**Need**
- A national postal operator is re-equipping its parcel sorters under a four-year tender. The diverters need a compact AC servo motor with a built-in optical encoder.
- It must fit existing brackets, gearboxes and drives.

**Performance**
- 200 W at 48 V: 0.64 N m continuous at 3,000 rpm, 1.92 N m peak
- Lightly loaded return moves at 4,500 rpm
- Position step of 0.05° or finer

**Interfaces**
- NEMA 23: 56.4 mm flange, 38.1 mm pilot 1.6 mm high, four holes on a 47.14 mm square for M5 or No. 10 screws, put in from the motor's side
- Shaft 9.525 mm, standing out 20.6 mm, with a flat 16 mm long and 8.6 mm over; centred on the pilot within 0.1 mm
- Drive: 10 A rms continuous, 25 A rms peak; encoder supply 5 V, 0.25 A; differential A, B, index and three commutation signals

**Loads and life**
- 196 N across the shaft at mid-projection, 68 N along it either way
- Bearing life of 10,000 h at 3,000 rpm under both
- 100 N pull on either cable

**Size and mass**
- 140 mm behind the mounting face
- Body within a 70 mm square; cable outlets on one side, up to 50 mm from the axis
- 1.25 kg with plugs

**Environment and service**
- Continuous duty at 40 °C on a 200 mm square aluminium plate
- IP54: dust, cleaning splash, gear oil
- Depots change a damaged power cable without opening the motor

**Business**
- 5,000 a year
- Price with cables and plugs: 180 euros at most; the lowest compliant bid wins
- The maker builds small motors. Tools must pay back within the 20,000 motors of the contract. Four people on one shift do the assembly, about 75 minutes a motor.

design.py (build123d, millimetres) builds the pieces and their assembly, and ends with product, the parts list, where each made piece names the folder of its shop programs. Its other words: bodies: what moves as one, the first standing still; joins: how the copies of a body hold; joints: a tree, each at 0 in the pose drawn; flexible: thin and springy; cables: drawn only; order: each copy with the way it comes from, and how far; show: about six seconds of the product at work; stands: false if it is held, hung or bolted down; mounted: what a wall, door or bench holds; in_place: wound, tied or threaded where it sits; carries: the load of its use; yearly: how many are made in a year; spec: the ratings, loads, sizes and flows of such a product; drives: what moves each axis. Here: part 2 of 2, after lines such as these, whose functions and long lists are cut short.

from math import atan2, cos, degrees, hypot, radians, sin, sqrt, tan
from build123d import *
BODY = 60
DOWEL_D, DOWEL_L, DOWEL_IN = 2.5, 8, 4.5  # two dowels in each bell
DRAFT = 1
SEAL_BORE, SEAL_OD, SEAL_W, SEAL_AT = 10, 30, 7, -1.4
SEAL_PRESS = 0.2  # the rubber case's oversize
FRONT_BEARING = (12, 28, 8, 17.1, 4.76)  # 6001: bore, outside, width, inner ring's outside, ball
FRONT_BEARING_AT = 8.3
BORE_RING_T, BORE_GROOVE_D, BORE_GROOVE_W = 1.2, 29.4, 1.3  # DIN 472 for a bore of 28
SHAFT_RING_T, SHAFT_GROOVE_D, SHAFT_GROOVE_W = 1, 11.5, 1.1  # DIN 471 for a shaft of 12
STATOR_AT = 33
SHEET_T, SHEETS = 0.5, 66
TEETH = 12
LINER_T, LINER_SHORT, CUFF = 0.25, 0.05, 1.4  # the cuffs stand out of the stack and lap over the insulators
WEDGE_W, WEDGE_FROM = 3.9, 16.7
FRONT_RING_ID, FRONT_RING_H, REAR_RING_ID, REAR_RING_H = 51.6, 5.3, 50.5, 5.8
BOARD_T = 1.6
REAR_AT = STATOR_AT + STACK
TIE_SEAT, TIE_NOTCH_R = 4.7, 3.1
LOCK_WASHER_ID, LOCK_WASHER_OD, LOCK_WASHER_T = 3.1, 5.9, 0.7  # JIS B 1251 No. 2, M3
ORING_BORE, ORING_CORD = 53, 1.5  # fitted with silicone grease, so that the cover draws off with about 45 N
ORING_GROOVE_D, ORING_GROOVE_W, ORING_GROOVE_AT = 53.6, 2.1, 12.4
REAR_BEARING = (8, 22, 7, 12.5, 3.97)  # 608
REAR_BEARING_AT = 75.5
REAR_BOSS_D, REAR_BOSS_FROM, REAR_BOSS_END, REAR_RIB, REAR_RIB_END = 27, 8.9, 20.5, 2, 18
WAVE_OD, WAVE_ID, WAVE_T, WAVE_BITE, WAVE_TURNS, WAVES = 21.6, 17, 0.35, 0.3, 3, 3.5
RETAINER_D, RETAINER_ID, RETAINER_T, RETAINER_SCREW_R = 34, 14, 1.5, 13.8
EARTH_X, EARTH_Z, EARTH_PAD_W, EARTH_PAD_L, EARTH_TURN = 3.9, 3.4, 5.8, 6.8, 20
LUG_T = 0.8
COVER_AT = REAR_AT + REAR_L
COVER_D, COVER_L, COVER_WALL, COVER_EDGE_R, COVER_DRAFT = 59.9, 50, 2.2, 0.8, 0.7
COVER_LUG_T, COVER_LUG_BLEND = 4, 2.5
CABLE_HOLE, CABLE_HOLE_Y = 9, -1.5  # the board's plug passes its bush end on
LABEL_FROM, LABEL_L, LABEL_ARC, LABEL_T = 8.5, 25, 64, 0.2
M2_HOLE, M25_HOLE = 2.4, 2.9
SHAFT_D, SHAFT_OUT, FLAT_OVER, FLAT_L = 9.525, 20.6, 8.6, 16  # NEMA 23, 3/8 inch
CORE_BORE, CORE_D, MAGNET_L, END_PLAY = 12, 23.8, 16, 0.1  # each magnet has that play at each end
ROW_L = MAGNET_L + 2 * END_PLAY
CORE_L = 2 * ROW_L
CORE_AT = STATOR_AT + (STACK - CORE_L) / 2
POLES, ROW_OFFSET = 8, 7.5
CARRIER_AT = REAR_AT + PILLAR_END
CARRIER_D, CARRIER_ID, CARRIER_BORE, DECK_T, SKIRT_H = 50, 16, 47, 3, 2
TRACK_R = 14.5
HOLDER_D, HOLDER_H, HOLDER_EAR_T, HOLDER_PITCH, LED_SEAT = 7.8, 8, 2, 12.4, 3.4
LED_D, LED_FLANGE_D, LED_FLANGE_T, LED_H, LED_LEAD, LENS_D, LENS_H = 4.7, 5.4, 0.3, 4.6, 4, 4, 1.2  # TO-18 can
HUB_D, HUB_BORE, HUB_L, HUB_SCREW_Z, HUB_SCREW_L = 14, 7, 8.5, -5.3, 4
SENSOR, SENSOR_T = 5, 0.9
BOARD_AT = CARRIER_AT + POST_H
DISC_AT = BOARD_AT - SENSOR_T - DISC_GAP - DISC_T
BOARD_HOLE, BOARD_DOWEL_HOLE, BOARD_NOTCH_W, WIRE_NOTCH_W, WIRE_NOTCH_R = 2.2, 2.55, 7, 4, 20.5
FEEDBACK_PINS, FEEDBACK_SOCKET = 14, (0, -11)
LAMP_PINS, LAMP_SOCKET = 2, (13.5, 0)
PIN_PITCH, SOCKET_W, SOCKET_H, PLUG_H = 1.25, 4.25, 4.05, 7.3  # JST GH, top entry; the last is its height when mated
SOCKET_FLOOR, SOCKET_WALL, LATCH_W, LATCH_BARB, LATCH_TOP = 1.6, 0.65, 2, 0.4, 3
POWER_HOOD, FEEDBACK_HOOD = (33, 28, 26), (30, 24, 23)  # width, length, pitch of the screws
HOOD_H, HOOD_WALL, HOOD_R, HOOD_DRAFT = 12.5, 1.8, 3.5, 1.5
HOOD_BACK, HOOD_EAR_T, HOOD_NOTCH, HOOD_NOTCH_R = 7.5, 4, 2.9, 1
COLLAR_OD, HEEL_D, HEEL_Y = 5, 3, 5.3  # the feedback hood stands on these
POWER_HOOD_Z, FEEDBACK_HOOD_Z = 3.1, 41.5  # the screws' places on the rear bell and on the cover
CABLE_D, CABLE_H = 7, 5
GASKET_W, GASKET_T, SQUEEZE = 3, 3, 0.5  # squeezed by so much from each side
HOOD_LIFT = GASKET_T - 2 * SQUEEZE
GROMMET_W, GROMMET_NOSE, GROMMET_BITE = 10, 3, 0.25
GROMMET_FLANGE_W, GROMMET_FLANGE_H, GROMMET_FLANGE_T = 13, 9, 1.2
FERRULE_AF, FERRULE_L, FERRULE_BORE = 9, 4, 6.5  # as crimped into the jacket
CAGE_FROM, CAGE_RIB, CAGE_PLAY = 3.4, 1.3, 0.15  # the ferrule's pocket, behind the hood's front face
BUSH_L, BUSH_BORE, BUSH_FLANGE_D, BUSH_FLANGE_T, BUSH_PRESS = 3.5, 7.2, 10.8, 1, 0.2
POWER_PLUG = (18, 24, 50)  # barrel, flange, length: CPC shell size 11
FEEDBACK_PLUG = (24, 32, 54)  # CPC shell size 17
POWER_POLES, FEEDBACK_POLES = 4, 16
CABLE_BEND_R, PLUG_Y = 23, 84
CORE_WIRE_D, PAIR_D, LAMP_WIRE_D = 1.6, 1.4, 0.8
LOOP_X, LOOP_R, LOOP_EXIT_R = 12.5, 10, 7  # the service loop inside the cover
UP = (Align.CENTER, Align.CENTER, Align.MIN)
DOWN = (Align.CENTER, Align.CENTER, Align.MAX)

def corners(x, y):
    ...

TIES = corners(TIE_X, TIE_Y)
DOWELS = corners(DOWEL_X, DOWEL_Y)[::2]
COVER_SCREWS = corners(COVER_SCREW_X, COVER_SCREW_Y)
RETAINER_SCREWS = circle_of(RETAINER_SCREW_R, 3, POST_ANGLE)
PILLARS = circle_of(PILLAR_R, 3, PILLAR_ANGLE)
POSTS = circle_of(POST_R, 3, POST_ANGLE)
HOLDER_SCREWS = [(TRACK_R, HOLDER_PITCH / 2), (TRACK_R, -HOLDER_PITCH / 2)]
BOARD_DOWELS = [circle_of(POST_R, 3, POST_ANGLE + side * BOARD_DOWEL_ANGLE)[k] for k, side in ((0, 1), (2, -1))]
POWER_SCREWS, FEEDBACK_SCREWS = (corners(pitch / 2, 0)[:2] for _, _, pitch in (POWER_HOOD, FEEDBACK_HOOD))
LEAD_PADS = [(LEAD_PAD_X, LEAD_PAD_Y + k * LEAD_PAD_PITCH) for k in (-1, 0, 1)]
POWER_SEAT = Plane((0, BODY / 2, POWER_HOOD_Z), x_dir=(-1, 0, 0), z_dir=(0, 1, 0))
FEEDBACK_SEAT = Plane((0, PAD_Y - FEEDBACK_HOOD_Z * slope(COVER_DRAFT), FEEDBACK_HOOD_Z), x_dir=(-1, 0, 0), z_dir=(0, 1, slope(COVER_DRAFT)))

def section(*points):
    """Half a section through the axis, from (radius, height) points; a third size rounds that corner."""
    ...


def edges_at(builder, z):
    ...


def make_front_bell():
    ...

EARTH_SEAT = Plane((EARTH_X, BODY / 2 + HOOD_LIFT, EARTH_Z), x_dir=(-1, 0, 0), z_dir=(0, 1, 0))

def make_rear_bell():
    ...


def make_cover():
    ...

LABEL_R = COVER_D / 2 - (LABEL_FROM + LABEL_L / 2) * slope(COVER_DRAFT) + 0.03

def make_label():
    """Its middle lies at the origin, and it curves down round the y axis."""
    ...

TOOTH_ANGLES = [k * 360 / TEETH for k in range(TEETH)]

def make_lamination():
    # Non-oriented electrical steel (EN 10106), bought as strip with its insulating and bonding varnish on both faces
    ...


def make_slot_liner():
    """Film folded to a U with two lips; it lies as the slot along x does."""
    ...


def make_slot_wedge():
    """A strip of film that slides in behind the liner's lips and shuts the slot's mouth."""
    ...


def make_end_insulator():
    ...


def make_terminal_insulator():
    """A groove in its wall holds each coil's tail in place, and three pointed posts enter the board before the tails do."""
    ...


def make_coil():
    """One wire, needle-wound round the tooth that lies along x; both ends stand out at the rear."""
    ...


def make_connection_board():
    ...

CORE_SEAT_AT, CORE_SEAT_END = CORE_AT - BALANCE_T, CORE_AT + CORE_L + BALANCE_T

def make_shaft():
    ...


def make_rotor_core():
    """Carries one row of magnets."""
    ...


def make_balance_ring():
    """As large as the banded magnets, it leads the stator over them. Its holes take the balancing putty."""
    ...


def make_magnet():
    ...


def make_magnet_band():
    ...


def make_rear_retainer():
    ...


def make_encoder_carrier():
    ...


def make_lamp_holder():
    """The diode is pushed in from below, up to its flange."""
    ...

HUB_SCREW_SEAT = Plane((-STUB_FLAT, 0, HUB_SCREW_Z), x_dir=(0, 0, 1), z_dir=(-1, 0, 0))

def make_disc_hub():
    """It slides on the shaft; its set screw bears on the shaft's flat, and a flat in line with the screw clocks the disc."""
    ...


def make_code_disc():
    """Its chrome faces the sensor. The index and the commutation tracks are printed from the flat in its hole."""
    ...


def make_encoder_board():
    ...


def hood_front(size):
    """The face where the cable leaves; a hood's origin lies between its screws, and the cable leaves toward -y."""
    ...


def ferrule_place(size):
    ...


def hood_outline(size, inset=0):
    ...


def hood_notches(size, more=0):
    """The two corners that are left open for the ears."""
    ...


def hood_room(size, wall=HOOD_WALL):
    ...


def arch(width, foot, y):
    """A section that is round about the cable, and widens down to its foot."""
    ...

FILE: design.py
def ferrule_cage(size):
    """Hangs from the hood's roof: two ribs stop the ferrule against pull and push, two cheeks hold its flats against twist."""
    width, length, depth = FERRULE_AF + 2 * CAGE_PLAY, FERRULE_L + 2 * CAGE_PLAY, HOOD_H - HOOD_WALL / 2 - SQUEEZE
    with BuildPart() as cage:
        with BuildSketch(Plane.XY.offset(SQUEEZE)):
            with Locations((0, ferrule_place(size))):
                RectangleRounded(width + 2 * CAGE_RIB, length + 2 * CAGE_RIB, 1)
        extrude(amount=depth, taper=-0.5)
        with BuildSketch(Plane.XY.offset(SQUEEZE)):
            with Locations((0, ferrule_place(size))):
                Rectangle(width, length)
        extrude(amount=depth, taper=0.5, mode=Mode.SUBTRACT)
        extrude(arch(CABLE_D + 2 * CAGE_PLAY, 0, ferrule_place(size)), amount=length, both=True, mode=Mode.SUBTRACT)
    return cage.part


def hood(size):
    with BuildPart() as shell:
        extrude(hood_outline(size), amount=HOOD_H, taper=HOOD_DRAFT)
        fillet(edges_at(shell, HOOD_H), 1.2)
        extrude(Plane.XY.offset(HOOD_EAR_T) * hood_notches(size), amount=HOOD_H, taper=-DRAFT, mode=Mode.SUBTRACT)
        extrude(hood_room(size), amount=HOOD_H - HOOD_WALL, taper=DRAFT, mode=Mode.SUBTRACT)
        extrude(arch(GROMMET_W, -1, hood_front(size)), amount=CAGE_FROM, both=True, mode=Mode.SUBTRACT)
        add(ferrule_cage(size))
        with Locations(*corners(size[2] / 2, 0)[:2]):
            Hole(M25_HOLE / 2)
    return shell.part


def make_power_hood():
    return hood(POWER_HOOD)


def make_feedback_hood():
    """A collar and a heel under each ear seat on the cover and set the gasket's squeeze."""
    with BuildPart() as shell:
        add(hood(FEEDBACK_HOOD))
        with BuildSketch():
            with Locations(*FEEDBACK_SCREWS):
                Circle(COLLAR_OD / 2)
                Circle(M25_HOLE / 2, mode=Mode.SUBTRACT)
                with Locations((0, HEEL_Y)):
                    Circle(HEEL_D / 2)
        extrude(amount=-HOOD_LIFT)
    return shell.part


def gasket(size):
    """A frame that passes inside the hood's screws."""
    with BuildPart() as frame:
        with BuildSketch():
            add(hood_outline(size))
            add(hood_room(size, GASKET_W), mode=Mode.SUBTRACT)
            add(hood_notches(size), mode=Mode.SUBTRACT)
        extrude(amount=GASKET_T)
    return frame.part


def make_power_gasket():
    return gasket(POWER_HOOD)


def make_feedback_gasket():
    return gasket(FEEDBACK_HOOD)


GROMMET_NECK = HOOD_WALL + 0.2


def make_grommet():
    """Tight on the cable and in the hood's arch, flush with its rim; its flange lies behind the wall, whose outside is at y = 0."""
    with BuildPart() as rubber:
        extrude(arch(GROMMET_W + 2 * GROMMET_BITE, 0, GROMMET_NECK + GROMMET_FLANGE_T), amount=GROMMET_NOSE + GROMMET_NECK + GROMMET_FLANGE_T)
        with BuildSketch(Plane.XZ.offset(-GROMMET_NECK)):
            RectangleRounded(GROMMET_FLANGE_W, GROMMET_FLANGE_H, 0.8, align=(Align.CENTER, Align.MIN))
        extrude(amount=-GROMMET_FLANGE_T)
        with Locations(Plane.XZ), Locations((0, CABLE_H)):
            Hole(CABLE_D / 2 - GROMMET_BITE)
    return rubber.part


# ---------------------------------------------------------------- bought parts

def shank(d, length):
    return section((0, 0), (d / 2, 0), (d / 2, 0.12 * d - length), (0.38 * d, -length), (0, -length))


def make_cap_screw(length):
    """ISO 4762, M3, with a knurled head."""
    with BuildPart() as screw:
        Cylinder(2.75, 3, align=UP)
        chamfer(edges_at(screw, 3), 0.3)
        with BuildSketch(Plane.XY.offset(0.4)):
            with PolarLocations(2.8, 24):
                RegularPolygon(0.2, 4)
        extrude(amount=2.1, mode=Mode.SUBTRACT)
        with BuildSketch(Plane.XY.offset(3)):
            RegularPolygon(1.25, 6, major_radius=False)
        extrude(amount=-1.65, mode=Mode.SUBTRACT)
        revolve(shank(3, length), Axis.Z)
    return screw.part


def make_set_screw(length):
    """ISO 4026, M3."""
    with BuildPart() as screw:
        revolve(shank(3, length), Axis.Z)
        with BuildSketch():
            RegularPolygon(0.75, 6, major_radius=False)
        extrude(amount=-1.55, mode=Mode.SUBTRACT)
    return screw.part


def make_pan_screw(d, length):
    """ISO 7045, cross recess."""
    head, height = {2: (4, 1.6), 2.5: (5, 2.1), 3: (5.6, 2.4)}[d]
    with BuildPart() as screw:
        Cylinder(head / 2, height, align=UP)
        fillet(edges_at(screw, height), 0.6 * height)
        with BuildSketch(Plane.XY.offset(height)):
            Rectangle(d, 0.25 * d)
            Rectangle(0.25 * d, d)
        extrude(amount=-0.55 * height, mode=Mode.SUBTRACT)
        revolve(shank(d, length), Axis.Z)
    return screw.part


def make_lock_washer():
    with BuildPart() as washer:
        Cylinder(LOCK_WASHER_OD / 2, LOCK_WASHER_T, align=UP)
        Hole(LOCK_WASHER_ID / 2)
        Box(3, 0.2, 2, align=(Align.MIN, Align.CENTER, Align.CENTER), mode=Mode.SUBTRACT)
    return washer.part


def make_dowel():
    with BuildPart() as dowel:
        Cylinder(DOWEL_D / 2, DOWEL_L, align=UP)
        chamfer(dowel.edges().filter_by(GeomType.CIRCLE), DOWEL_D / 10)
    return dowel.part


def make_inner_ring(bore, outside, width, land, ball):
    with BuildPart() as ring:
        Cylinder(land / 2, width, align=UP)
        Hole(bore / 2)
        chamfer(ring.edges().filter_by(GeomType.CIRCLE).sort_by(SortBy.RADIUS)[:2], 0.3)
        with Locations((0, 0, width / 2)):
            Torus((bore + outside) / 4, ball / 2 + 0.02, mode=Mode.SUBTRACT)
    return ring.part


def make_outer_ring(bore, outside, width, land, ball):
    r, pitch_r, lip = outside / 2, (bore + outside) / 4, land / 2 + 0.1
    inner = pitch_r + 0.3 * ball
    side = [(r, 0.3), (r - 0.3, 0), (inner + 0.5, 0), (inner + 0.5, 0.3), (lip, 0.3), (lip, 0.7), (inner, 0.7)]
    with BuildPart() as ring:
        revolve(section(*side, *[(x, width - z) for x, z in side[::-1]]), Axis.Z)
        with Locations((0, 0, width / 2)):
            Torus(pitch_r, ball / 2)
    return ring.part


def make_circlip(groove_d, band, thickness):
    """DIN 471 (band > 0) or DIN 472 (band < 0), as it lies in its groove."""
    r, eye = groove_d / 2, groove_d / 2 + 0.9 * band
    with BuildPart() as ring:
        with BuildSketch():
            Circle(max(r, r + band))
            Circle(min(r, r + band), mode=Mode.SUBTRACT)
            with PolarLocations(eye, 2, -13, 26, endpoint=True):
                Circle(0.8 * abs(band))
                Circle(0.3 * abs(band), mode=Mode.SUBTRACT)
            Rectangle(groove_d, 0.8, align=(Align.MIN, Align.CENTER), mode=Mode.SUBTRACT)
        extrude(amount=thickness)
    return ring.part


def make_wave_washer():
    """Wound crest to crest. Free it is 6 high and 4 as fitted: 90 N, and 75 at least with a long stack, more than the rated thrust."""
    fitted = REAR_AT + REAR_BOSS_END - REAR_BEARING_AT - REAR_BEARING[2]
    gap, halves, steps = 0.06, round(2 * WAVES), 4
    pitch = (fitted + WAVE_BITE + gap) / WAVE_TURNS
    tips = [k // halves * pitch + k % 2 * (pitch - WAVE_T - gap) for k in range(halves * WAVE_TURNS)]
    heights = [a + (b - a) * sin(radians(90 * j / steps)) ** 2 for a, b in zip(tips, tips[1:]) for j in range(steps)] + tips[-1:]
    wave = lambda r: Edge.make_spline([Vector(r, 0, z).rotate(Axis.Z, k * 360 / halves / steps) for k, z in enumerate(heights)])
    with BuildPart() as washer:
        add(Solid.extrude(Face.make_surface_from_curves(wave(WAVE_ID / 2), wave(WAVE_OD / 2)), (0, 0, WAVE_T)))
    return washer.part


def make_shaft_seal():
    """The sprung lip faces outward, against splash and gear oil; grease fills the groove between it and the second lip."""
    r, lip, w = (SEAL_OD + SEAL_PRESS) / 2, SEAL_BORE / 2 - 0.2, SEAL_W
    case = [(lip + 2.2, w - 1.8), (r - 1.8, w - 1.8), (r - 1.8, 0), (r, 0), (r, w - 0.5), (r - 0.4, w)]
    lips = [(lip + 0.1, w), (lip + 0.1, w - 0.4), (lip + 1.2, w - 1.4), (lip + 1, 4), (lip, 2.5), (lip + 1, 1.5), (lip + 2.2, 1.5)]
    with BuildPart() as seal:
        revolve(section(*case, *lips), Axis.Z)
    return seal.part


def make_o_ring():
    with BuildPart() as ring:
        Torus((ORING_BORE + ORING_CORD) / 2, ORING_CORD / 2)
    return ring.part


def make_lamp():
    """An encoder diode: a point source behind a collimating lens, in a metal can."""
    with BuildPart() as lamp:
        Cylinder(LED_D / 2, LED_H, align=UP)
        Cylinder(LED_FLANGE_D / 2, LED_FLANGE_T, align=UP)
        with Locations((0, 0, LED_H)):
            Cylinder(LENS_D / 2, LENS_H, align=UP)
        fillet(edges_at(lamp, LED_H + LENS_H), LENS_H - 0.1)
        with GridLocations(2.5, 0, 2, 1):
            Cylinder(0.22, LED_LEAD, align=DOWN)
    return lamp.part


def make_sensor():
    with BuildPart() as chip:
        Box(SENSOR, SENSOR, SENSOR_T, align=DOWN)
    return chip.part


def make_socket(pins):
    """JST GH, top entry; a window in one wall keys and latches the plug."""
    span = (pins - 1) * PIN_PITCH
    with BuildPart() as socket:
        Box(span + 4.5, SOCKET_W, SOCKET_H, align=UP)
        with Locations((0, 0, SOCKET_FLOOR)):
            Box(span + 2.6, SOCKET_W - 2 * SOCKET_WALL, SOCKET_H, align=UP, mode=Mode.SUBTRACT)
            with Locations((0, -SOCKET_W / 2)):
                Box(LATCH_W + 0.1, 2, LATCH_TOP - SOCKET_FLOOR, align=UP, mode=Mode.SUBTRACT)
    return socket.part


def make_board_plug(pins):
    """JST GH housing as it sits in its socket, with the latch's barb and its thumb tab."""
    side = SOCKET_WALL - SOCKET_W / 2
    with BuildPart() as plug:
        with Locations((0, 0, SOCKET_FLOOR)):
            Box((pins - 1) * PIN_PITCH + 2.5, -2 * side, PLUG_H - SOCKET_FLOOR, align=UP)
        with BuildSketch(Plane.YZ):
            Polygon((side, SOCKET_FLOOR), (side, LATCH_TOP), (side - LATCH_BARB, LATCH_TOP), align=None)
        extrude(amount=LATCH_W / 2, both=True)
        with Locations((0, side, PLUG_H)):
            Box(LATCH_W, 2.4, 2, align=DOWN)
    return plug.part


def make_ferrule():
    """Crimped to a hexagon on the jacket's end, which holds over 150 N; it lies along y."""
    with BuildPart() as ferrule:
        with BuildSketch(Plane.XZ):
            RegularPolygon(FERRULE_AF / 2, 6, major_radius=False, rotation=30)
            Circle(FERRULE_BORE / 2, mode=Mode.SUBTRACT)
        extrude(amount=FERRULE_L / 2, both=True)
    return ferrule.part


def make_bush():
    """Lines the cover's hole."""
    with BuildPart() as bush:
        Cylinder(BUSH_FLANGE_D / 2, BUSH_FLANGE_T, align=UP)
        Cylinder((CABLE_HOLE + BUSH_PRESS) / 2, BUSH_L, align=DOWN)
        Hole(BUSH_BORE / 2)
    return bush.part


LUG_BARREL_END = 6.5


def make_earth_lug():
    with BuildPart() as lug:
        with BuildSketch():
            Circle(2.75)
            Rectangle(2.6, 4, align=(Align.CENTER, Align.MAX))
            Circle(1.6, mode=Mode.SUBTRACT)
        extrude(amount=LUG_T)
        with BuildSketch(Plane.XZ.offset(3.2)):
            with Locations((0, 1.4)):
                Circle(1.4)
        extrude(amount=LUG_BARREL_END - 3.2)
    return lug.part


def make_round_plug(barrel, flange, length, pins):
    """CPC cable plug with a ribbed back shell and a screwed cable clamp; the cable enters at z = 0."""
    r, neck, shell_end = barrel / 2, CABLE_D / 2 + 3, length - 16
    with BuildPart() as plug:
        revolve(section((0, 4), (CABLE_D / 2, 4), (CABLE_D / 2, 0), (neck, 0), (neck, 10), (r, shell_end - 12), (r, shell_end - 11), (r + 1, shell_end - 11), (r + 1, shell_end),
                        (flange / 2, shell_end), (flange / 2, shell_end + 2.5), (r, shell_end + 2.5), (r, length), (r - 2, length), (r - 2, length - 10), (0, length - 10)), Axis.Z)
        with Locations((0, 0, shell_end - 10)), PolarLocations(r + 1, 8):
            Box(1.6, 2.4, 9, align=UP)
        with Locations((0, 0, length - 10)):
            with PolarLocations(r - 5, min(pins, 10)):
                Cylinder(0.8, 7, align=UP)
            if pins > 10:
                with PolarLocations(2.6, pins - 10, 45):
                    Cylinder(0.8, 7, align=UP)
            with Locations((r - 2.2, 0)):
                Box(1.6, 2, 10, align=UP)
        with GridLocations(0, 2 * neck + 2, 1, 2):
            Box(7, 6, 6, align=UP)
        with BuildSketch(Plane.YZ.offset(-3.5)):
            with Locations((neck + 1.6, 3), (-neck - 1.6, 3)):
                Circle(2.2)
        extrude(amount=-1.6)
    return plug.part


# ---------------------------------------------------------------- places

AXIS_H = BODY / 2
MOTOR = Pos(0, 0, AXIS_H) * Rot(0, 90, 0)
FLIP = Rot(180, 0, 0)


def at(station, x=0, y=0, turn=0):
    return MOTOR * Pos(x, y, station) * Rot(0, 0, turn)


HOODS = [at(REAR_AT) * POWER_SEAT.location * Pos(0, 0, HOOD_LIFT), at(COVER_AT) * FEEDBACK_SEAT.location * Pos(0, 0, HOOD_LIFT)]
EARTH = at(REAR_AT) * EARTH_SEAT.location * Rot(0, 0, EARTH_TURN)
LAMP = at(CARRIER_AT + DECK_T + LED_SEAT - LED_FLANGE_T, TRACK_R, 0, 90)
FEEDBACK = at(BOARD_AT + BOARD_T, *FEEDBACK_SOCKET)
LAMP_FEED = at(BOARD_AT + BOARD_T, *LAMP_SOCKET, -90)
LABEL = at(COVER_AT + LABEL_FROM + LABEL_L / 2, 0, -LABEL_R + 0.02) * Rot(90 - COVER_DRAFT, 0, 0)
HOOD_SIZES = (POWER_HOOD, FEEDBACK_HOOD)
GROMMETS = [place * Pos(0, hood_front(size)) for place, size in zip(HOODS, HOOD_SIZES)]
CABLE_EXITS = [(place * Pos(0, -GROMMET_NOSE - 1, CABLE_H)).position for place in GROMMETS]
PLUGS = [Plane((leave.X - CABLE_BEND_R, PLUG_Y, size[1] / 2), x_dir=(0, 0, -1), z_dir=(0, 1, 0)).location for leave, size in zip(CABLE_EXITS, (POWER_PLUG, FEEDBACK_PLUG))]
MAGNET_ANGLES = [[k * 360 / POLES + side * ROW_OFFSET / 2 for k in range(POLES)] for side in (1, -1)]

if __name__ == "__main__":
    lamination, liner, wedge, coil = make_lamination(), make_slot_liner(), make_slot_wedge(), make_coil()
    core, magnet, balance_ring, dowel = make_rotor_core(), make_magnet(), make_balance_ring(), make_dowel()
    tie_screw, lock_washer = make_cap_screw(45), make_lock_washer()
    grommet, ferrule = make_grommet(), make_ferrule()
    m25x6, m25x8, m25x10, m2x5, m2x6 = (make_pan_screw(*size) for size in ((2.5, 6), (2.5, 8), (2.5, 10), (2, 5), (2, 6)))
    assembly = Compound(children=[
        at(0) * make_front_bell(),  # Front bell-1
        *[at(STATOR_AT + k * SHEET_T) * lamination for k in range(SHEETS)],  # Lamination
        *[at(STATOR_AT - CUFF, turn=a + 180 / TEETH) * liner for a in TOOTH_ANGLES],  # Slot liner
        at(STATOR_AT) * FLIP * make_end_insulator(),  # End insulator-1
        at(REAR_AT) * make_terminal_insulator(),  # Terminal insulator-1
        *[at(STATOR_AT, turn=a) * coil for a in TOOTH_ANGLES],  # Coil
        *[at(STATOR_AT - CUFF, turn=a + 180 / TEETH) * Plane.YZ.offset(WEDGE_FROM).location * wedge for a in TOOTH_ANGLES],  # Slot wedge
        at(REAR_AT + REAR_RING_H) * make_connection_board(),  # Connection board-1
        at(REAR_AT) * make_rear_bell(),  # Rear bell-1
        *[at(z, *p) * dowel for z in (STATOR_AT - DOWEL_IN, REAR_AT + DOWEL_IN - DOWEL_L) for p in DOWELS],  # Dowel
        *[at(REAR_AT + TIE_SEAT, *p, 180) * lock_washer for p in TIES],  # Lock washer
        *[at(REAR_AT + TIE_SEAT + LOCK_WASHER_T, *p) * tie_screw for p in TIES],  # Tie screw
        at(0) * make_shaft(),  # Shaft-1
        at(CORE_AT) * core,  # Rotor core-1
        at(CORE_AT + CORE_L) * FLIP * core,  # Rotor core-2
        *[at(z) * balance_ring for z in (CORE_SEAT_AT, CORE_AT + CORE_L)],  # Balance ring
        *[at(CORE_AT + row * ROW_L + END_PLAY, turn=a) * magnet for row, angles in enumerate(MAGNET_ANGLES) for a in angles],  # Magnet
        at(CORE_AT + END_PLAY) * make_magnet_band(),  # Magnet band-1
        at(FRONT_BEARING_AT) * make_inner_ring(*FRONT_BEARING),  # Front bearing inner ring-1
        at(FRONT_BEARING_AT) * make_outer_ring(*FRONT_BEARING),  # Front bearing outer ring-1
        at(FRONT_BEARING_AT - BORE_RING_T) * make_circlip(BORE_GROOVE_D, -2.6, BORE_RING_T),  # Bore circlip-1
        at(FRONT_BEARING_AT - SHAFT_RING_T) * make_circlip(SHAFT_GROOVE_D, 1.7, SHAFT_RING_T),  # Shaft circlip-1
        at(SEAL_AT) * make_shaft_seal(),  # Shaft seal-1
        at(REAR_BEARING_AT) * make_inner_ring(*REAR_BEARING),  # Rear bearing inner ring-1
        at(REAR_BEARING_AT) * make_outer_ring(*REAR_BEARING),  # Rear bearing outer ring-1
        at(REAR_BEARING_AT + REAR_BEARING[2]) * make_wave_washer(),  # Wave washer-1
        at(REAR_AT + REAR_BOSS_END) * make_rear_retainer(),  # Rear retainer-1
        *[at(REAR_AT + REAR_BOSS_END + RETAINER_T, *p) * m25x6 for p in RETAINER_SCREWS],  # Retainer screw
        at(CARRIER_AT) * make_encoder_carrier(),  # Encoder carrier-1
        *[at(BOARD_AT - DOWEL_IN, *p) * dowel for p in BOARD_DOWELS],  # Board dowel
        *[at(CARRIER_AT + DECK_T, *p) * m25x8 for p in PILLARS],  # Carrier screw
        at(CARRIER_AT + DECK_T, TRACK_R) * make_lamp_holder(),  # Lamp holder-1
        LAMP * make_lamp(),  # Infrared LED-1
        *[at(CARRIER_AT + DECK_T + HOLDER_EAR_T, *p) * m2x5 for p in HOLDER_SCREWS],  # Holder screw
        at(DISC_AT) * make_disc_hub(),  # Disc hub-1
        at(DISC_AT) * make_code_disc(),  # Code disc-1
        at(DISC_AT) * HUB_SCREW_SEAT.offset(HUB_SCREW_L).location * make_set_screw(HUB_SCREW_L),  # Hub screw-1
        at(BOARD_AT) * make_encoder_board(),  # Encoder board-1
        at(BOARD_AT, TRACK_R) * make_sensor(),  # Opto sensor-1
        FEEDBACK * make_socket(FEEDBACK_PINS),  # Feedback socket-1
        FEEDBACK * make_board_plug(FEEDBACK_PINS),  # Feedback board plug-1
        LAMP_FEED * make_socket(LAMP_PINS),  # LED socket-1
        LAMP_FEED * make_board_plug(LAMP_PINS),  # LED plug-1
        *[at(BOARD_AT + BOARD_T, *p) * m2x6 for p in POSTS],  # Board screw
        at(REAR_AT + ORING_GROOVE_AT + ORING_GROOVE_W / 2) * make_o_ring(),  # Cover O-ring-1
        at(COVER_AT) * make_cover(),  # Cover-1
        *[at(COVER_AT + COVER_LUG_T, *p) * m25x10 for p in COVER_SCREWS],  # Cover screw
        LABEL * make_label(),  # Label-1
        EARTH * make_earth_lug(),  # Earth lug-1
        EARTH * Pos(0, 0, LUG_T) * lock_washer,  # Lock washer-5
        EARTH * Pos(0, 0, LUG_T + LOCK_WASHER_T) * make_pan_screw(3, 6),  # Earth screw-1
        HOODS[0] * Pos(0, 0, SQUEEZE - GASKET_T) * make_power_gasket(),  # Power gasket-1
        GROMMETS[0] * grommet,  # Power grommet-1
        HOODS[0] * make_power_hood(),  # Power hood-1
        HOODS[1] * Pos(0, CABLE_HOLE_Y, -HOOD_LIFT) * make_bush(),  # Cover bush-1
        HOODS[1] * Pos(0, 0, SQUEEZE - GASKET_T) * make_feedback_gasket(),  # Feedback gasket-1
        GROMMETS[1] * grommet,  # Feedback grommet-1
        HOODS[1] * make_feedback_hood(),  # Feedback hood-1
        *[place * Pos(0, ferrule_place(size), CABLE_H) * ferrule for place, size in zip(HOODS, HOOD_SIZES)],  # Cable ferrule
        *[HOODS[0] * Pos(*p, HOOD_EAR_T) * m25x8 for p in POWER_SCREWS],  # Power hood screw
        *[HOODS[1] * Pos(*p, HOOD_EAR_T) * m25x10 for p in FEEDBACK_SCREWS],  # Feedback hood screw
        PLUGS[0] * make_round_plug(*POWER_PLUG, POWER_POLES),  # Power plug-1
        PLUGS[1] * make_round_plug(*FEEDBACK_PLUG, FEEDBACK_POLES),  # Feedback plug-1
    ])


# ---------------------------------------------------------------- cables

def point(place, where, heading):
    """A point of a cable and its heading there, given in the coordinates of a place."""
    spot = (place * Pos(*where)).position
    way = ((place * Pos(*where) * Pos(*heading)).position - spot).normalized()
    return ["frame", [round(v, 3) for v in spot], [round(v, 3) for v in way]]


def cable(d, colour, *points):
    return {"d": d, "finish": colour, "through": list(points)}


def jacket(k, fall):
    leave, plug, world = CABLE_EXITS[k], PLUGS[k], Location()
    back, out = Vector(-1, 0, 0), Vector(0, cos(radians(fall)), -sin(radians(fall)))
    bend = [point(world, leave + (back * sin(a) + out * (1 - cos(a))) * CABLE_BEND_R, back * cos(a) + out * sin(a)) for a in map(radians, (0, 30, 60, 90))]
    return cable(CABLE_D, "black rubber", core_end(k, 0, 0), *bend, point(plug, (0, 0, -2), (0, 0, 1)), point(plug, (0, 0, 4), (0, 0, 1)))


def core_end(k, x, z):
    """Where a core leaves the jacket inside hood k."""
    return point(HOODS[k], (x, ferrule_place(HOOD_SIZES[k]) + FERRULE_L / 2, CABLE_H + z), (0, -1, 0))


def phase_lead(pad, colour, x, z):
    """From the jacket straight into its hole in the board's tongue; it is soldered from behind, with the hood off."""
    return cable(CORE_WIRE_D, colour, point(at(REAR_AT + REAR_RING_H), (*pad, 0), (0, 0, -1)), core_end(0, x, z))


def feedback_pair(k, colour, x, z):
    """From two poles of the board's plug to the cover's hole, in a loop long enough to lift the cover off and unplug it."""
    lane, bend, y = (k - 3) * 2 * PIN_PITCH, 5, FEEDBACK_SOCKET[1]
    top, hole = BOARD_AT + BOARD_T + PLUG_H + bend + 1, COVER_AT + FEEDBACK_HOOD_Z + CABLE_HOLE_Y
    loop = [point(MOTOR, (LOOP_X + (LOOP_R - x) * sin(a), y + LOOP_R - (LOOP_R - x) * cos(a), top + z + (hole - top) * step / 5), (cos(a), sin(a), 0))
            for step, a in enumerate(map(radians, (0, 60, 120, 180)))]
    return cable(PAIR_D, colour, point(FEEDBACK, (lane, 0, PLUG_H), (0, 0, 1)), *[point(MOTOR, (lane + bend, y, top + z / 2), (1, 0, 0))] * (lane + 2 * bend <= LOOP_X), *loop,
                 point(MOTOR, (LOOP_EXIT_R, y + 2 * LOOP_R - x, hole + 0.6 + z), (-1, 0, 0)), point(MOTOR, (-x, y + 2 * LOOP_R + LOOP_EXIT_R, hole + z), (0, 1, 0)),
                 point(HOODS[1], (x, CABLE_HOLE_Y + z, -1), (0, 0, 1)), core_end(1, x, z))


def lamp_lead(side, colour):
    """From a leg of the diode, under the deck, past the disc's rim and through the board's notch."""
    leg, top, rise = CARRIER_AT + DECK_T + LED_SEAT - LED_FLANGE_T - LED_LEAD, BOARD_AT + BOARD_T + PLUG_H, WIRE_NOTCH_R - 0.3
    low, high, y = (rise - TRACK_R) / 2, (rise - LAMP_SOCKET[0]) / 2, side * PIN_PITCH / 2
    return cable(LAMP_WIRE_D, colour, point(MOTOR, (TRACK_R, 2 * y, leg), (0, 0, -1)), point(MOTOR, (rise - low, 2 * y, leg - low), (1, 0, 0)), point(MOTOR, (rise, 2 * y, leg), (0, 0, 1)),
                 point(MOTOR, (rise, y, top), (0, 0, 1)), point(MOTOR, (rise - high, y, top + high), (-1, 0, 0)), point(MOTOR, (LAMP_SOCKET[0], y, top), (0, 0, -1)))


PAIR_PLACES = [(1.5, 0), (0.75, 1.3), (0.75, -1.3), (0, 0), (-0.75, -1.3), (-0.75, 1.3), (-1.5, 0)]
PAIR_COLOURS = ["blue", "green", "yellow", "red", "brown", "grey", "white"]


# ---------------------------------------------------------------- product

def copies(name, count):
    return [f"{name}-{k + 1}" for k in range(count)]


def put(what, way, travel):
    return {"put": [what] if isinstance(what, str) else what, "from": way, "travel": travel}


def made(folder, material, finish, **more):
    return {"folder": folder, "material": material, "finish": finish, **more}


FRONT, REAR, FAR_SIDE, NEAR_SIDE, ABOVE = [-1, 0, 0], [1, 0, 0], [0, 1, 0], [0, -1, 0], [0, 0, 1]
PAD_NORMAL = [sin(radians(COVER_DRAFT)), cos(radians(COVER_DRAFT)), 0]
LAMINATIONS, CORES, MAGNETS = copies("Lamination", SHEETS), copies("Rotor core", 2), copies("Magnet", 2 * POLES)
LINERS, WEDGES, COILS = (copies(name, TEETH) for name in ("Slot liner", "Slot wedge", "Coil"))
LOCKED_SCREWS = [*copies("Tie screw", 4), "Earth screw-1"]
MAGNET_WAYS = [[0, sin(radians(a)), -cos(radians(a))] for angles in MAGNET_ANGLES for a in angles]

product = {
    "name": "AC servo motor, 200 W, 48 V, NEMA 23",
    "yearly": 5000,
    "pieces": {
        "Front bell": made("front_bell", "aluminium A380", "aluminium"),  # ADC12
        "Rear bell": made("rear_bell", "aluminium A380", "aluminium"),
        "Cover": made("cover", "aluminium A380", "aluminium"),
        "Label": made("label", "PET", "#c3d0e6 plastic", flexible=True),
        "Lamination": made("lamination", "electrical steel M400-50A", "black paint"),
        "Slot liner": made("slot_liner", "PET", "white plastic", flexible=True),
        "Slot wedge": made("slot_wedge", "PET", "white plastic", flexible=True),
        "End insulator": made("end_insulator", "PA6-GF30", "#e6dfc8 plastic"),
        "Terminal insulator": made("terminal_insulator", "PA6-GF30", "#e6dfc8 plastic"),
        "Coil": made("coil", "copper", "copper", flexible=True),  # enamelled wire, class F
        "Connection board": made("connection_board", "FR4", "green plastic"),
        "Shaft": made("shaft", "steel C45", "steel"),
        "Rotor core": made("rotor_core", "sintered steel", "steel"),  # soft magnetic iron
        "Balance ring": made("balance_ring", "aluminium 6061-T6", "aluminium"),
        "Rear retainer": made("rear_retainer", "aluminium 5052-H32", "aluminium"),
        "Encoder carrier": made("encoder_carrier", "aluminium A380", "aluminium"),
        "Lamp holder": made("lamp_holder", "PBT-GF30", "black plastic"),
        "Disc hub": made("disc_hub", "aluminium 6061-T6", "aluminium"),
        "Encoder board": made("encoder_board", "FR4", "green plastic"),
        "Power hood": made("power_hood", "PBT-GF30 V0", "black plastic"),
        "Feedback hood": made("feedback_hood", "PBT-GF30 V0", "black plastic"),
        "Power gasket": made("power_gasket", "foam", "black rubber"),  # closed-cell EPDM sponge, 120 C
        "Feedback gasket": made("feedback_gasket", "foam", "black rubber"),
        "Power grommet": made("grommet", "rubber NBR", "black rubber"),
        "Feedback grommet": made("grommet", "rubber NBR", "black rubber"),
        "Magnet": {"bought": "NdFeB arc magnet N42SH, crowned, 9 x 3 x 16, nickel plated", "finish": "nickel", "grams": 2.6},
        "Magnet band": {"bought": "glass banding tape in B-stage epoxy, 0.1 thick, 155 C", "finish": "#d8d2a8 plastic", "flexible": True, "grams": 0.6},
        "Front bearing inner ring": {"bought": "BEARING 6001"},
        "Front bearing outer ring": {"bought": "BEARING 6001"},
        "Rear bearing inner ring": {"bought": "BEARING 608"},
        "Rear bearing outer ring": {"bought": "BEARING 608"},
        "Bore circlip": {"bought": "circlip DIN 472 28 x 1.2", "material": "spring steel", "finish": "blackened steel", "flexible": True, "grams": 2},
        "Shaft circlip": {"bought": "circlip DIN 471 12 x 1", "material": "spring steel", "finish": "blackened steel", "flexible": True, "grams": 0.5},
        "Wave washer": {"bought": "crest-to-crest wave spring for a 22 bore, 21.6 x 17 x 0.35, three turns, free height 6, 45 N/mm", "material": "spring steel", "finish": "blackened steel", "flexible": True, "grams": 1.1},
        "Shaft seal": {"bought": "radial shaft seal DIN 3760 AS 10 x 30 x 7 FKM, two lips, filled with grease", "material": "rubber FKM", "finish": "black rubber", "grams": 5},
        "Cover O-ring": {"bought": "ORING 53x1.5", "material": "rubber FKM"},  # 70 Shore A, greased

        "Cover bush": {"bought": "flanged rubber cable bush for a 9 hole", "material": "rubber NBR", "finish": "black rubber", "grams": 0.2},
        "Dowel": {"bought": "ISO2338 2.5x8"},
        "Board dowel": {"bought": "ISO2338 2.5x8"},
        "Lock washer": {"bought": "spring lock washer JIS B 1251 No. 2, M3", "material": "spring steel", "finish": "zinc steel", "grams": 0.1},
        "Tie screw": {"bought": "ISO4762 M3x45", "finish": "zinc steel"},
        # The hub's screw and all M2 and M2.5 screws are set with thread-locking adhesive, which has no join of its own
        "Hub screw": {"bought": "ISO4026 M3x4"},
        "Retainer screw": {"bought": "ISO7045 M2.5x6"},
        "Carrier screw": {"bought": "ISO7045 M2.5x8"},
        "Power hood screw": {"bought": "ISO7045 M2.5x8", "finish": "zinc steel"},
        "Feedback hood screw": {"bought": "ISO7045 M2.5x10", "finish": "zinc steel"},
        "Cover screw": {"bought": "ISO7045 M2.5x10", "finish": "zinc steel"},
        "Holder screw": {"bought": "ISO7045 M2x5"},
        "Board screw": {"bought": "ISO7045 M2x6"},
        "Earth screw": {"bought": "ISO7045 M3x6"},
        "Earth lug": {"bought": "ring terminal M3, 0.75 mm2, tinned copper", "material": "copper", "finish": "tin", "grams": 0.3},
        "Cable ferrule": {"bought": "strain-relief crimp ferrule for 7 mm cable, brass, crimped to 9 hex x 4", "material": "brass C260", "finish": "brass", "grams": 1.2},
        "Code disc": {"bought": "chrome-on-glass code disc 33.2 x 1, hole with a flat, 2000 lines, index and 8-pole commutation tracks", "material": "glass", "finish": "clear", "grams": 2},
        "Infrared LED": {"bought": "collimated infrared encoder LED iC-TL85, TO-18 with lens, 850 nm, 20 mA, 0.03 W, 125 C", "finish": "nickel", "grams": 0.3},
        "Opto sensor": {"bought": "six-channel phased-array encoder sensor iC-PT3320, optoQFN32, 5 V, 120 C", "finish": "black plastic", "grams": 0.1},
        "Feedback socket": {"bought": "JST GH socket BM14B-GHS-TBT, 1 A", "finish": "#efe9d8 plastic", "grams": 0.4},
        "Feedback board plug": {"bought": "JST GH plug GHR-14V-S, 1 A", "finish": "white plastic", "grams": 0.3},
        "LED socket": {"bought": "JST GH socket BM02B-GHS-TBT, 1 A", "finish": "#efe9d8 plastic", "grams": 0.1},
        "LED plug": {"bought": "JST GH plug GHR-02V-S, 1 A", "finish": "white plastic", "grams": 0.1},
        "Power plug": {"bought": "CPC plug, shell 11, 4 poles, high-current contacts 23 A, with cable clamp", "finish": "black plastic", "grams": 18},
        "Feedback plug": {"bought": "CPC plug, shell 17, 16 poles, with cable clamp", "finish": "black plastic", "grams": 30},  # 14 cores and the screen
    },
    "bodies": {
        "frame": ["Front bell-1"],
        "rotor": ["Shaft-1", *CORES, *copies("Balance ring", 2), *MAGNETS, "Magnet band-1", "Front bearing inner ring-1", "Rear bearing inner ring-1", "Shaft circlip-1", "Disc hub-1", "Code disc-1", "Hub screw-1"],
    },
    "joins": [
        *[[a, b, "glue"] for a, b in zip(LAMINATIONS, LAMINATIONS[1:])],  # bonding varnish, baked under pressure
        *[[liner, LAMINATIONS[0], "glue"] for liner in LINERS],  # impregnating varnish
        ["End insulator-1", LAMINATIONS[0], "glue"],
        ["Terminal insulator-1", LAMINATIONS[-1], "glue"],
        *[[part, liner, "glue"] for parts in (COILS, WEDGES) for part, liner in zip(parts, LINERS)],
        ["Connection board-1", "Terminal insulator-1", "glue"],  # epoxy on the wall's top and round the posts
        *[[coil, "Connection board-1", "solder"] for coil in COILS],
        *[[dowel, bell, "press"] for dowel, bell in zip(copies("Dowel", 4), ["Front bell-1"] * 2 + ["Rear bell-1"] * 2)],
        *[[dowel, "Encoder carrier-1", "press"] for dowel in copies("Board dowel", 2)],
        *[[part, "Shaft-1", "press"] for part in (*CORES, *copies("Balance ring", 2), "Front bearing inner ring-1", "Rear bearing inner ring-1")],
        *[[magnet, CORES[k // POLES], "glue"] for k, magnet in enumerate(MAGNETS)],
        *[["Magnet band-1", magnet, "glue"] for magnet in MAGNETS],
        ["Front bearing outer ring-1", "Front bell-1", "glue"],  # retaining compound
        ["Shaft seal-1", "Front bell-1", "press"],
        ["Cover bush-1", "Cover-1", "press"],
        ["Code disc-1", "Disc hub-1", "glue"],
        ["Infrared LED-1", "Lamp holder-1", "glue"],
        *[[part, "Encoder board-1", "solder"] for part in ("Opto sensor-1", "Feedback socket-1", "LED socket-1")],
        ["Feedback board plug-1", "Feedback socket-1", "snap"],
        ["LED plug-1", "LED socket-1", "snap"],
        ["Label-1", "Cover-1", "glue"],
    ],
    "joints": [{"name": "shaft", "type": "hinge", "on": "frame", "moves": "rotor", "at": [0, 0, AXIS_H], "axis": [1, 0, 0]}],
    # 64 turns a phase and 0.93 T in the gap give 0.105 N m an ampere: 0.64 N m and 200 W at 6.4 A and 3000 rpm, and the peak at 18.3 A.
    # A phase has 0.175 ohm cold and loses 10 W hot; on a 200 mm aluminium plate in 40 C the frame reaches about 90 C, the winding 115 C.
    # Lightly loaded it runs to 5000 rpm, where the back EMF peaks at 45 V between leads.
    "drives": [{"joint": "shaft", "by": [LAMINATIONS[SHEETS // 2], "Rotor core-1"], "rated": 0.64, "peak": 1.92, "speed": 3000 * 6, "brake": False}],
    # Supply rails, both from the drive in the customer's cabinet, which also holds the overload trip and the stop circuit:
    #   48 V, three phases, 6.4 A rated and 18.3 A peak: power plug, 4 x 0.75 mm2 cable, pads U, V, W on the connection board's tongue, four coils in series a phase, star point.
    #   Earth: power plug, green and yellow core, ring lug on the rear bell.
    #   5 V, 0.25 A: feedback plug, red pair, J1 of the encoder board; from there the sensor (10 mA), the two CMOS line drivers, rated 125 C
    #     (6 mA, and 30 mA for each of six terminated pairs) and, through R1 and J2, the infrared diode (20 mA).
    #   A, B, Z, U, V, W: sensor, RS-422 line drivers, J1, one pair each, feedback plug, the drive's encoder input.
    "cables": [
        jacket(0, 24),
        jacket(1, 19),
        *[phase_lead(pad, f"{colour} plastic", x, z) for pad, (colour, x, z) in zip(LEAD_PADS, [("red", 1.75, -0.7), ("white", -1.75, 0.7), ("black", 0.7, 1.75)])],
        cable(CORE_WIRE_D, "#7fae2a plastic", point(EARTH, (0, -LUG_BARREL_END, 1.4), (0, -1, 0)), core_end(0, -0.7, -1.75)),
        *[feedback_pair(k, f"{colour} plastic", *place) for k, (colour, place) in enumerate(zip(PAIR_COLOURS, PAIR_PLACES))],
        lamp_lead(1, "red plastic"),
        lamp_lead(-1, "black plastic"),
    ],
    "order": [
        {"group": "stator", "steps": [
            {"put": LAMINATIONS[:1]},
            *[put(sheet, REAR, 5) for sheet in LAMINATIONS[1:]],
            put(LINERS, REAR, 40),
            put("End insulator-1", FRONT, 10),
            put("Terminal insulator-1", REAR, 10),
            {"put": COILS, "in_place": "wound"},
            put(WEDGES, REAR, 45),
            put("Connection board-1", REAR, 10)]},
        {"group": "rotor", "steps": [
            {"put": ["Shaft-1"]},
            put("Balance ring-1", REAR, 80),
            *[put(core, REAR, 80) for core in CORES],
            *[put(magnet, way, 15) for magnet, way in zip(MAGNETS, MAGNET_WAYS)],
            put("Balance ring-2", REAR, 45),
            {"put": ["Magnet band-1"], "in_place": "wound"},  # the rotor is then magnetised in a fixture that holds it by the shaft's flat
            put(["Rear bearing inner ring-1", "Rear bearing outer ring-1"], REAR, 35)]},
        *[{"group": screw, "steps": [{"put": [screw]}, put(washer, way, 50)]} for screw, washer, way in zip(LOCKED_SCREWS, copies("Lock washer", 5), [FRONT] * 4 + [NEAR_SIDE])],
        {"group": "rear bell", "steps": [{"put": ["Rear bell-1"]}, put(["Dowel-3", "Dowel-4"], FRONT, 10)]},
        {"group": "carrier", "steps": [
            {"put": ["Lamp holder-1"]},
            put("Infrared LED-1", FRONT, 12),
            put("Encoder carrier-1", FRONT, 25),
            put(copies("Holder screw", 2), REAR, 20),
            put(copies("Board dowel", 2), REAR, 10)]},
        {"group": "disc", "steps": [{"put": ["Disc hub-1"]}, put("Code disc-1", REAR, 6)]},  # its pattern is centred optically while the glue sets
        {"group": "board", "steps": [{"put": ["Encoder board-1"]}, put("Opto sensor-1", FRONT, 5), put(["Feedback socket-1", "LED socket-1"], REAR, 5)]},
        {"group": "cover", "steps": [{"put": ["Cover-1"]}, put("Cover bush-1", PAD_NORMAL, 10)]},
        {"put": ["Front bell-1"]},
        put(["Dowel-1", "Dowel-2"], REAR, 10),
        put(["Front bearing inner ring-1", "Front bearing outer ring-1"], FRONT, 25),
        put("Bore circlip-1", FRONT, 15),
        put("@rotor", REAR, 65),
        put("Shaft circlip-1", FRONT, 35),
        put("Shaft seal-1", FRONT, 30),
        put("@stator", REAR, 85),
        put("@rear bell", REAR, 45),
        *[put(f"@{screw}", REAR, 55) for screw in LOCKED_SCREWS[:4]],
        put("Wave washer-1", REAR, 25),
        put("Rear retainer-1", REAR, 25),
        put(copies("Retainer screw", 3), REAR, 25),
        put("@carrier", REAR, 20),
        put(copies("Carrier screw", 3), REAR, 25),  # left loose until the zero is set
        put("@disc", REAR, 20),
        put("Hub screw-1", ABOVE, 25),  # tightened with the disc against the gap gauge
        put("@board", REAR, 10),
        put(copies("Board screw", 3), REAR, 12),
        put(["Feedback board plug-1", "LED plug-1"], REAR, 10),  # the feedback plug is first passed through its gasket and the cover's bush
        # Phasing: direct current from U to V and W locks the rotor; the carrier is turned until track U switches, and its screws are tightened through the board's notches.
        put("Cover O-ring-1", REAR, 40),  # with silicone grease
        put("@cover", REAR, 45),
        put(copies("Cover screw", 4), REAR, 60),
        put("Power gasket-1", FAR_SIDE, 15),
        # Each cable comes with plug, grommet and ferrule on it. The three phases are soldered to the tongue now, from outside.
        put(["Power grommet-1", "Cable ferrule-1"], FAR_SIDE, 15),
        put("Earth lug-1", FAR_SIDE, 10),
        put("@Earth screw-1", FAR_SIDE, 12),
        put("Power hood-1", FAR_SIDE, 15),
        put(copies("Power hood screw", 2), FAR_SIDE, 20),
        put("Feedback gasket-1", PAD_NORMAL, 15),
        put(["Feedback grommet-1", "Cable ferrule-2"], PAD_NORMAL, 15),
        put("Feedback hood-1", PAD_NORMAL, 15),
        put(copies("Feedback hood screw", 2), PAD_NORMAL, 20),
        put(["Power plug-1", "Feedback plug-1"], FAR_SIDE, 20),
        put("Label-1", NEAR_SIDE, 10),
    ],
    "show": [
        {"move": {"shaft": 90}, "seconds": 0.8},
        {"move": {"shaft": -90}, "seconds": 1},
        {"move": {"shaft": 1080}, "seconds": 2.4},
        {"move": {"shaft": 0}, "seconds": 1.8},
    ],
    "carries": [{"on": ["Shaft-1"], "newtons": 196}, {"on": ["Shaft-1"], "newtons": 68, "way": [1, 0, 0]}],
    "stands": False,
    "mounted": ["Front bell-1"],
    "spec": {
        "grams": 1000,
        "volts": 48, "watts": 200, "ip": 54,
        "mates": [["Front bell-1", "NEMA 23"]],
        "loads": [{"joint": "shaft", "newton_metres": 1.92}, {"on": "Shaft-1", "newtons": 196, "way": [0, 0, -1], "at": [-SHAFT_OUT / 2, 0, AXIS_H]}],
    },
}
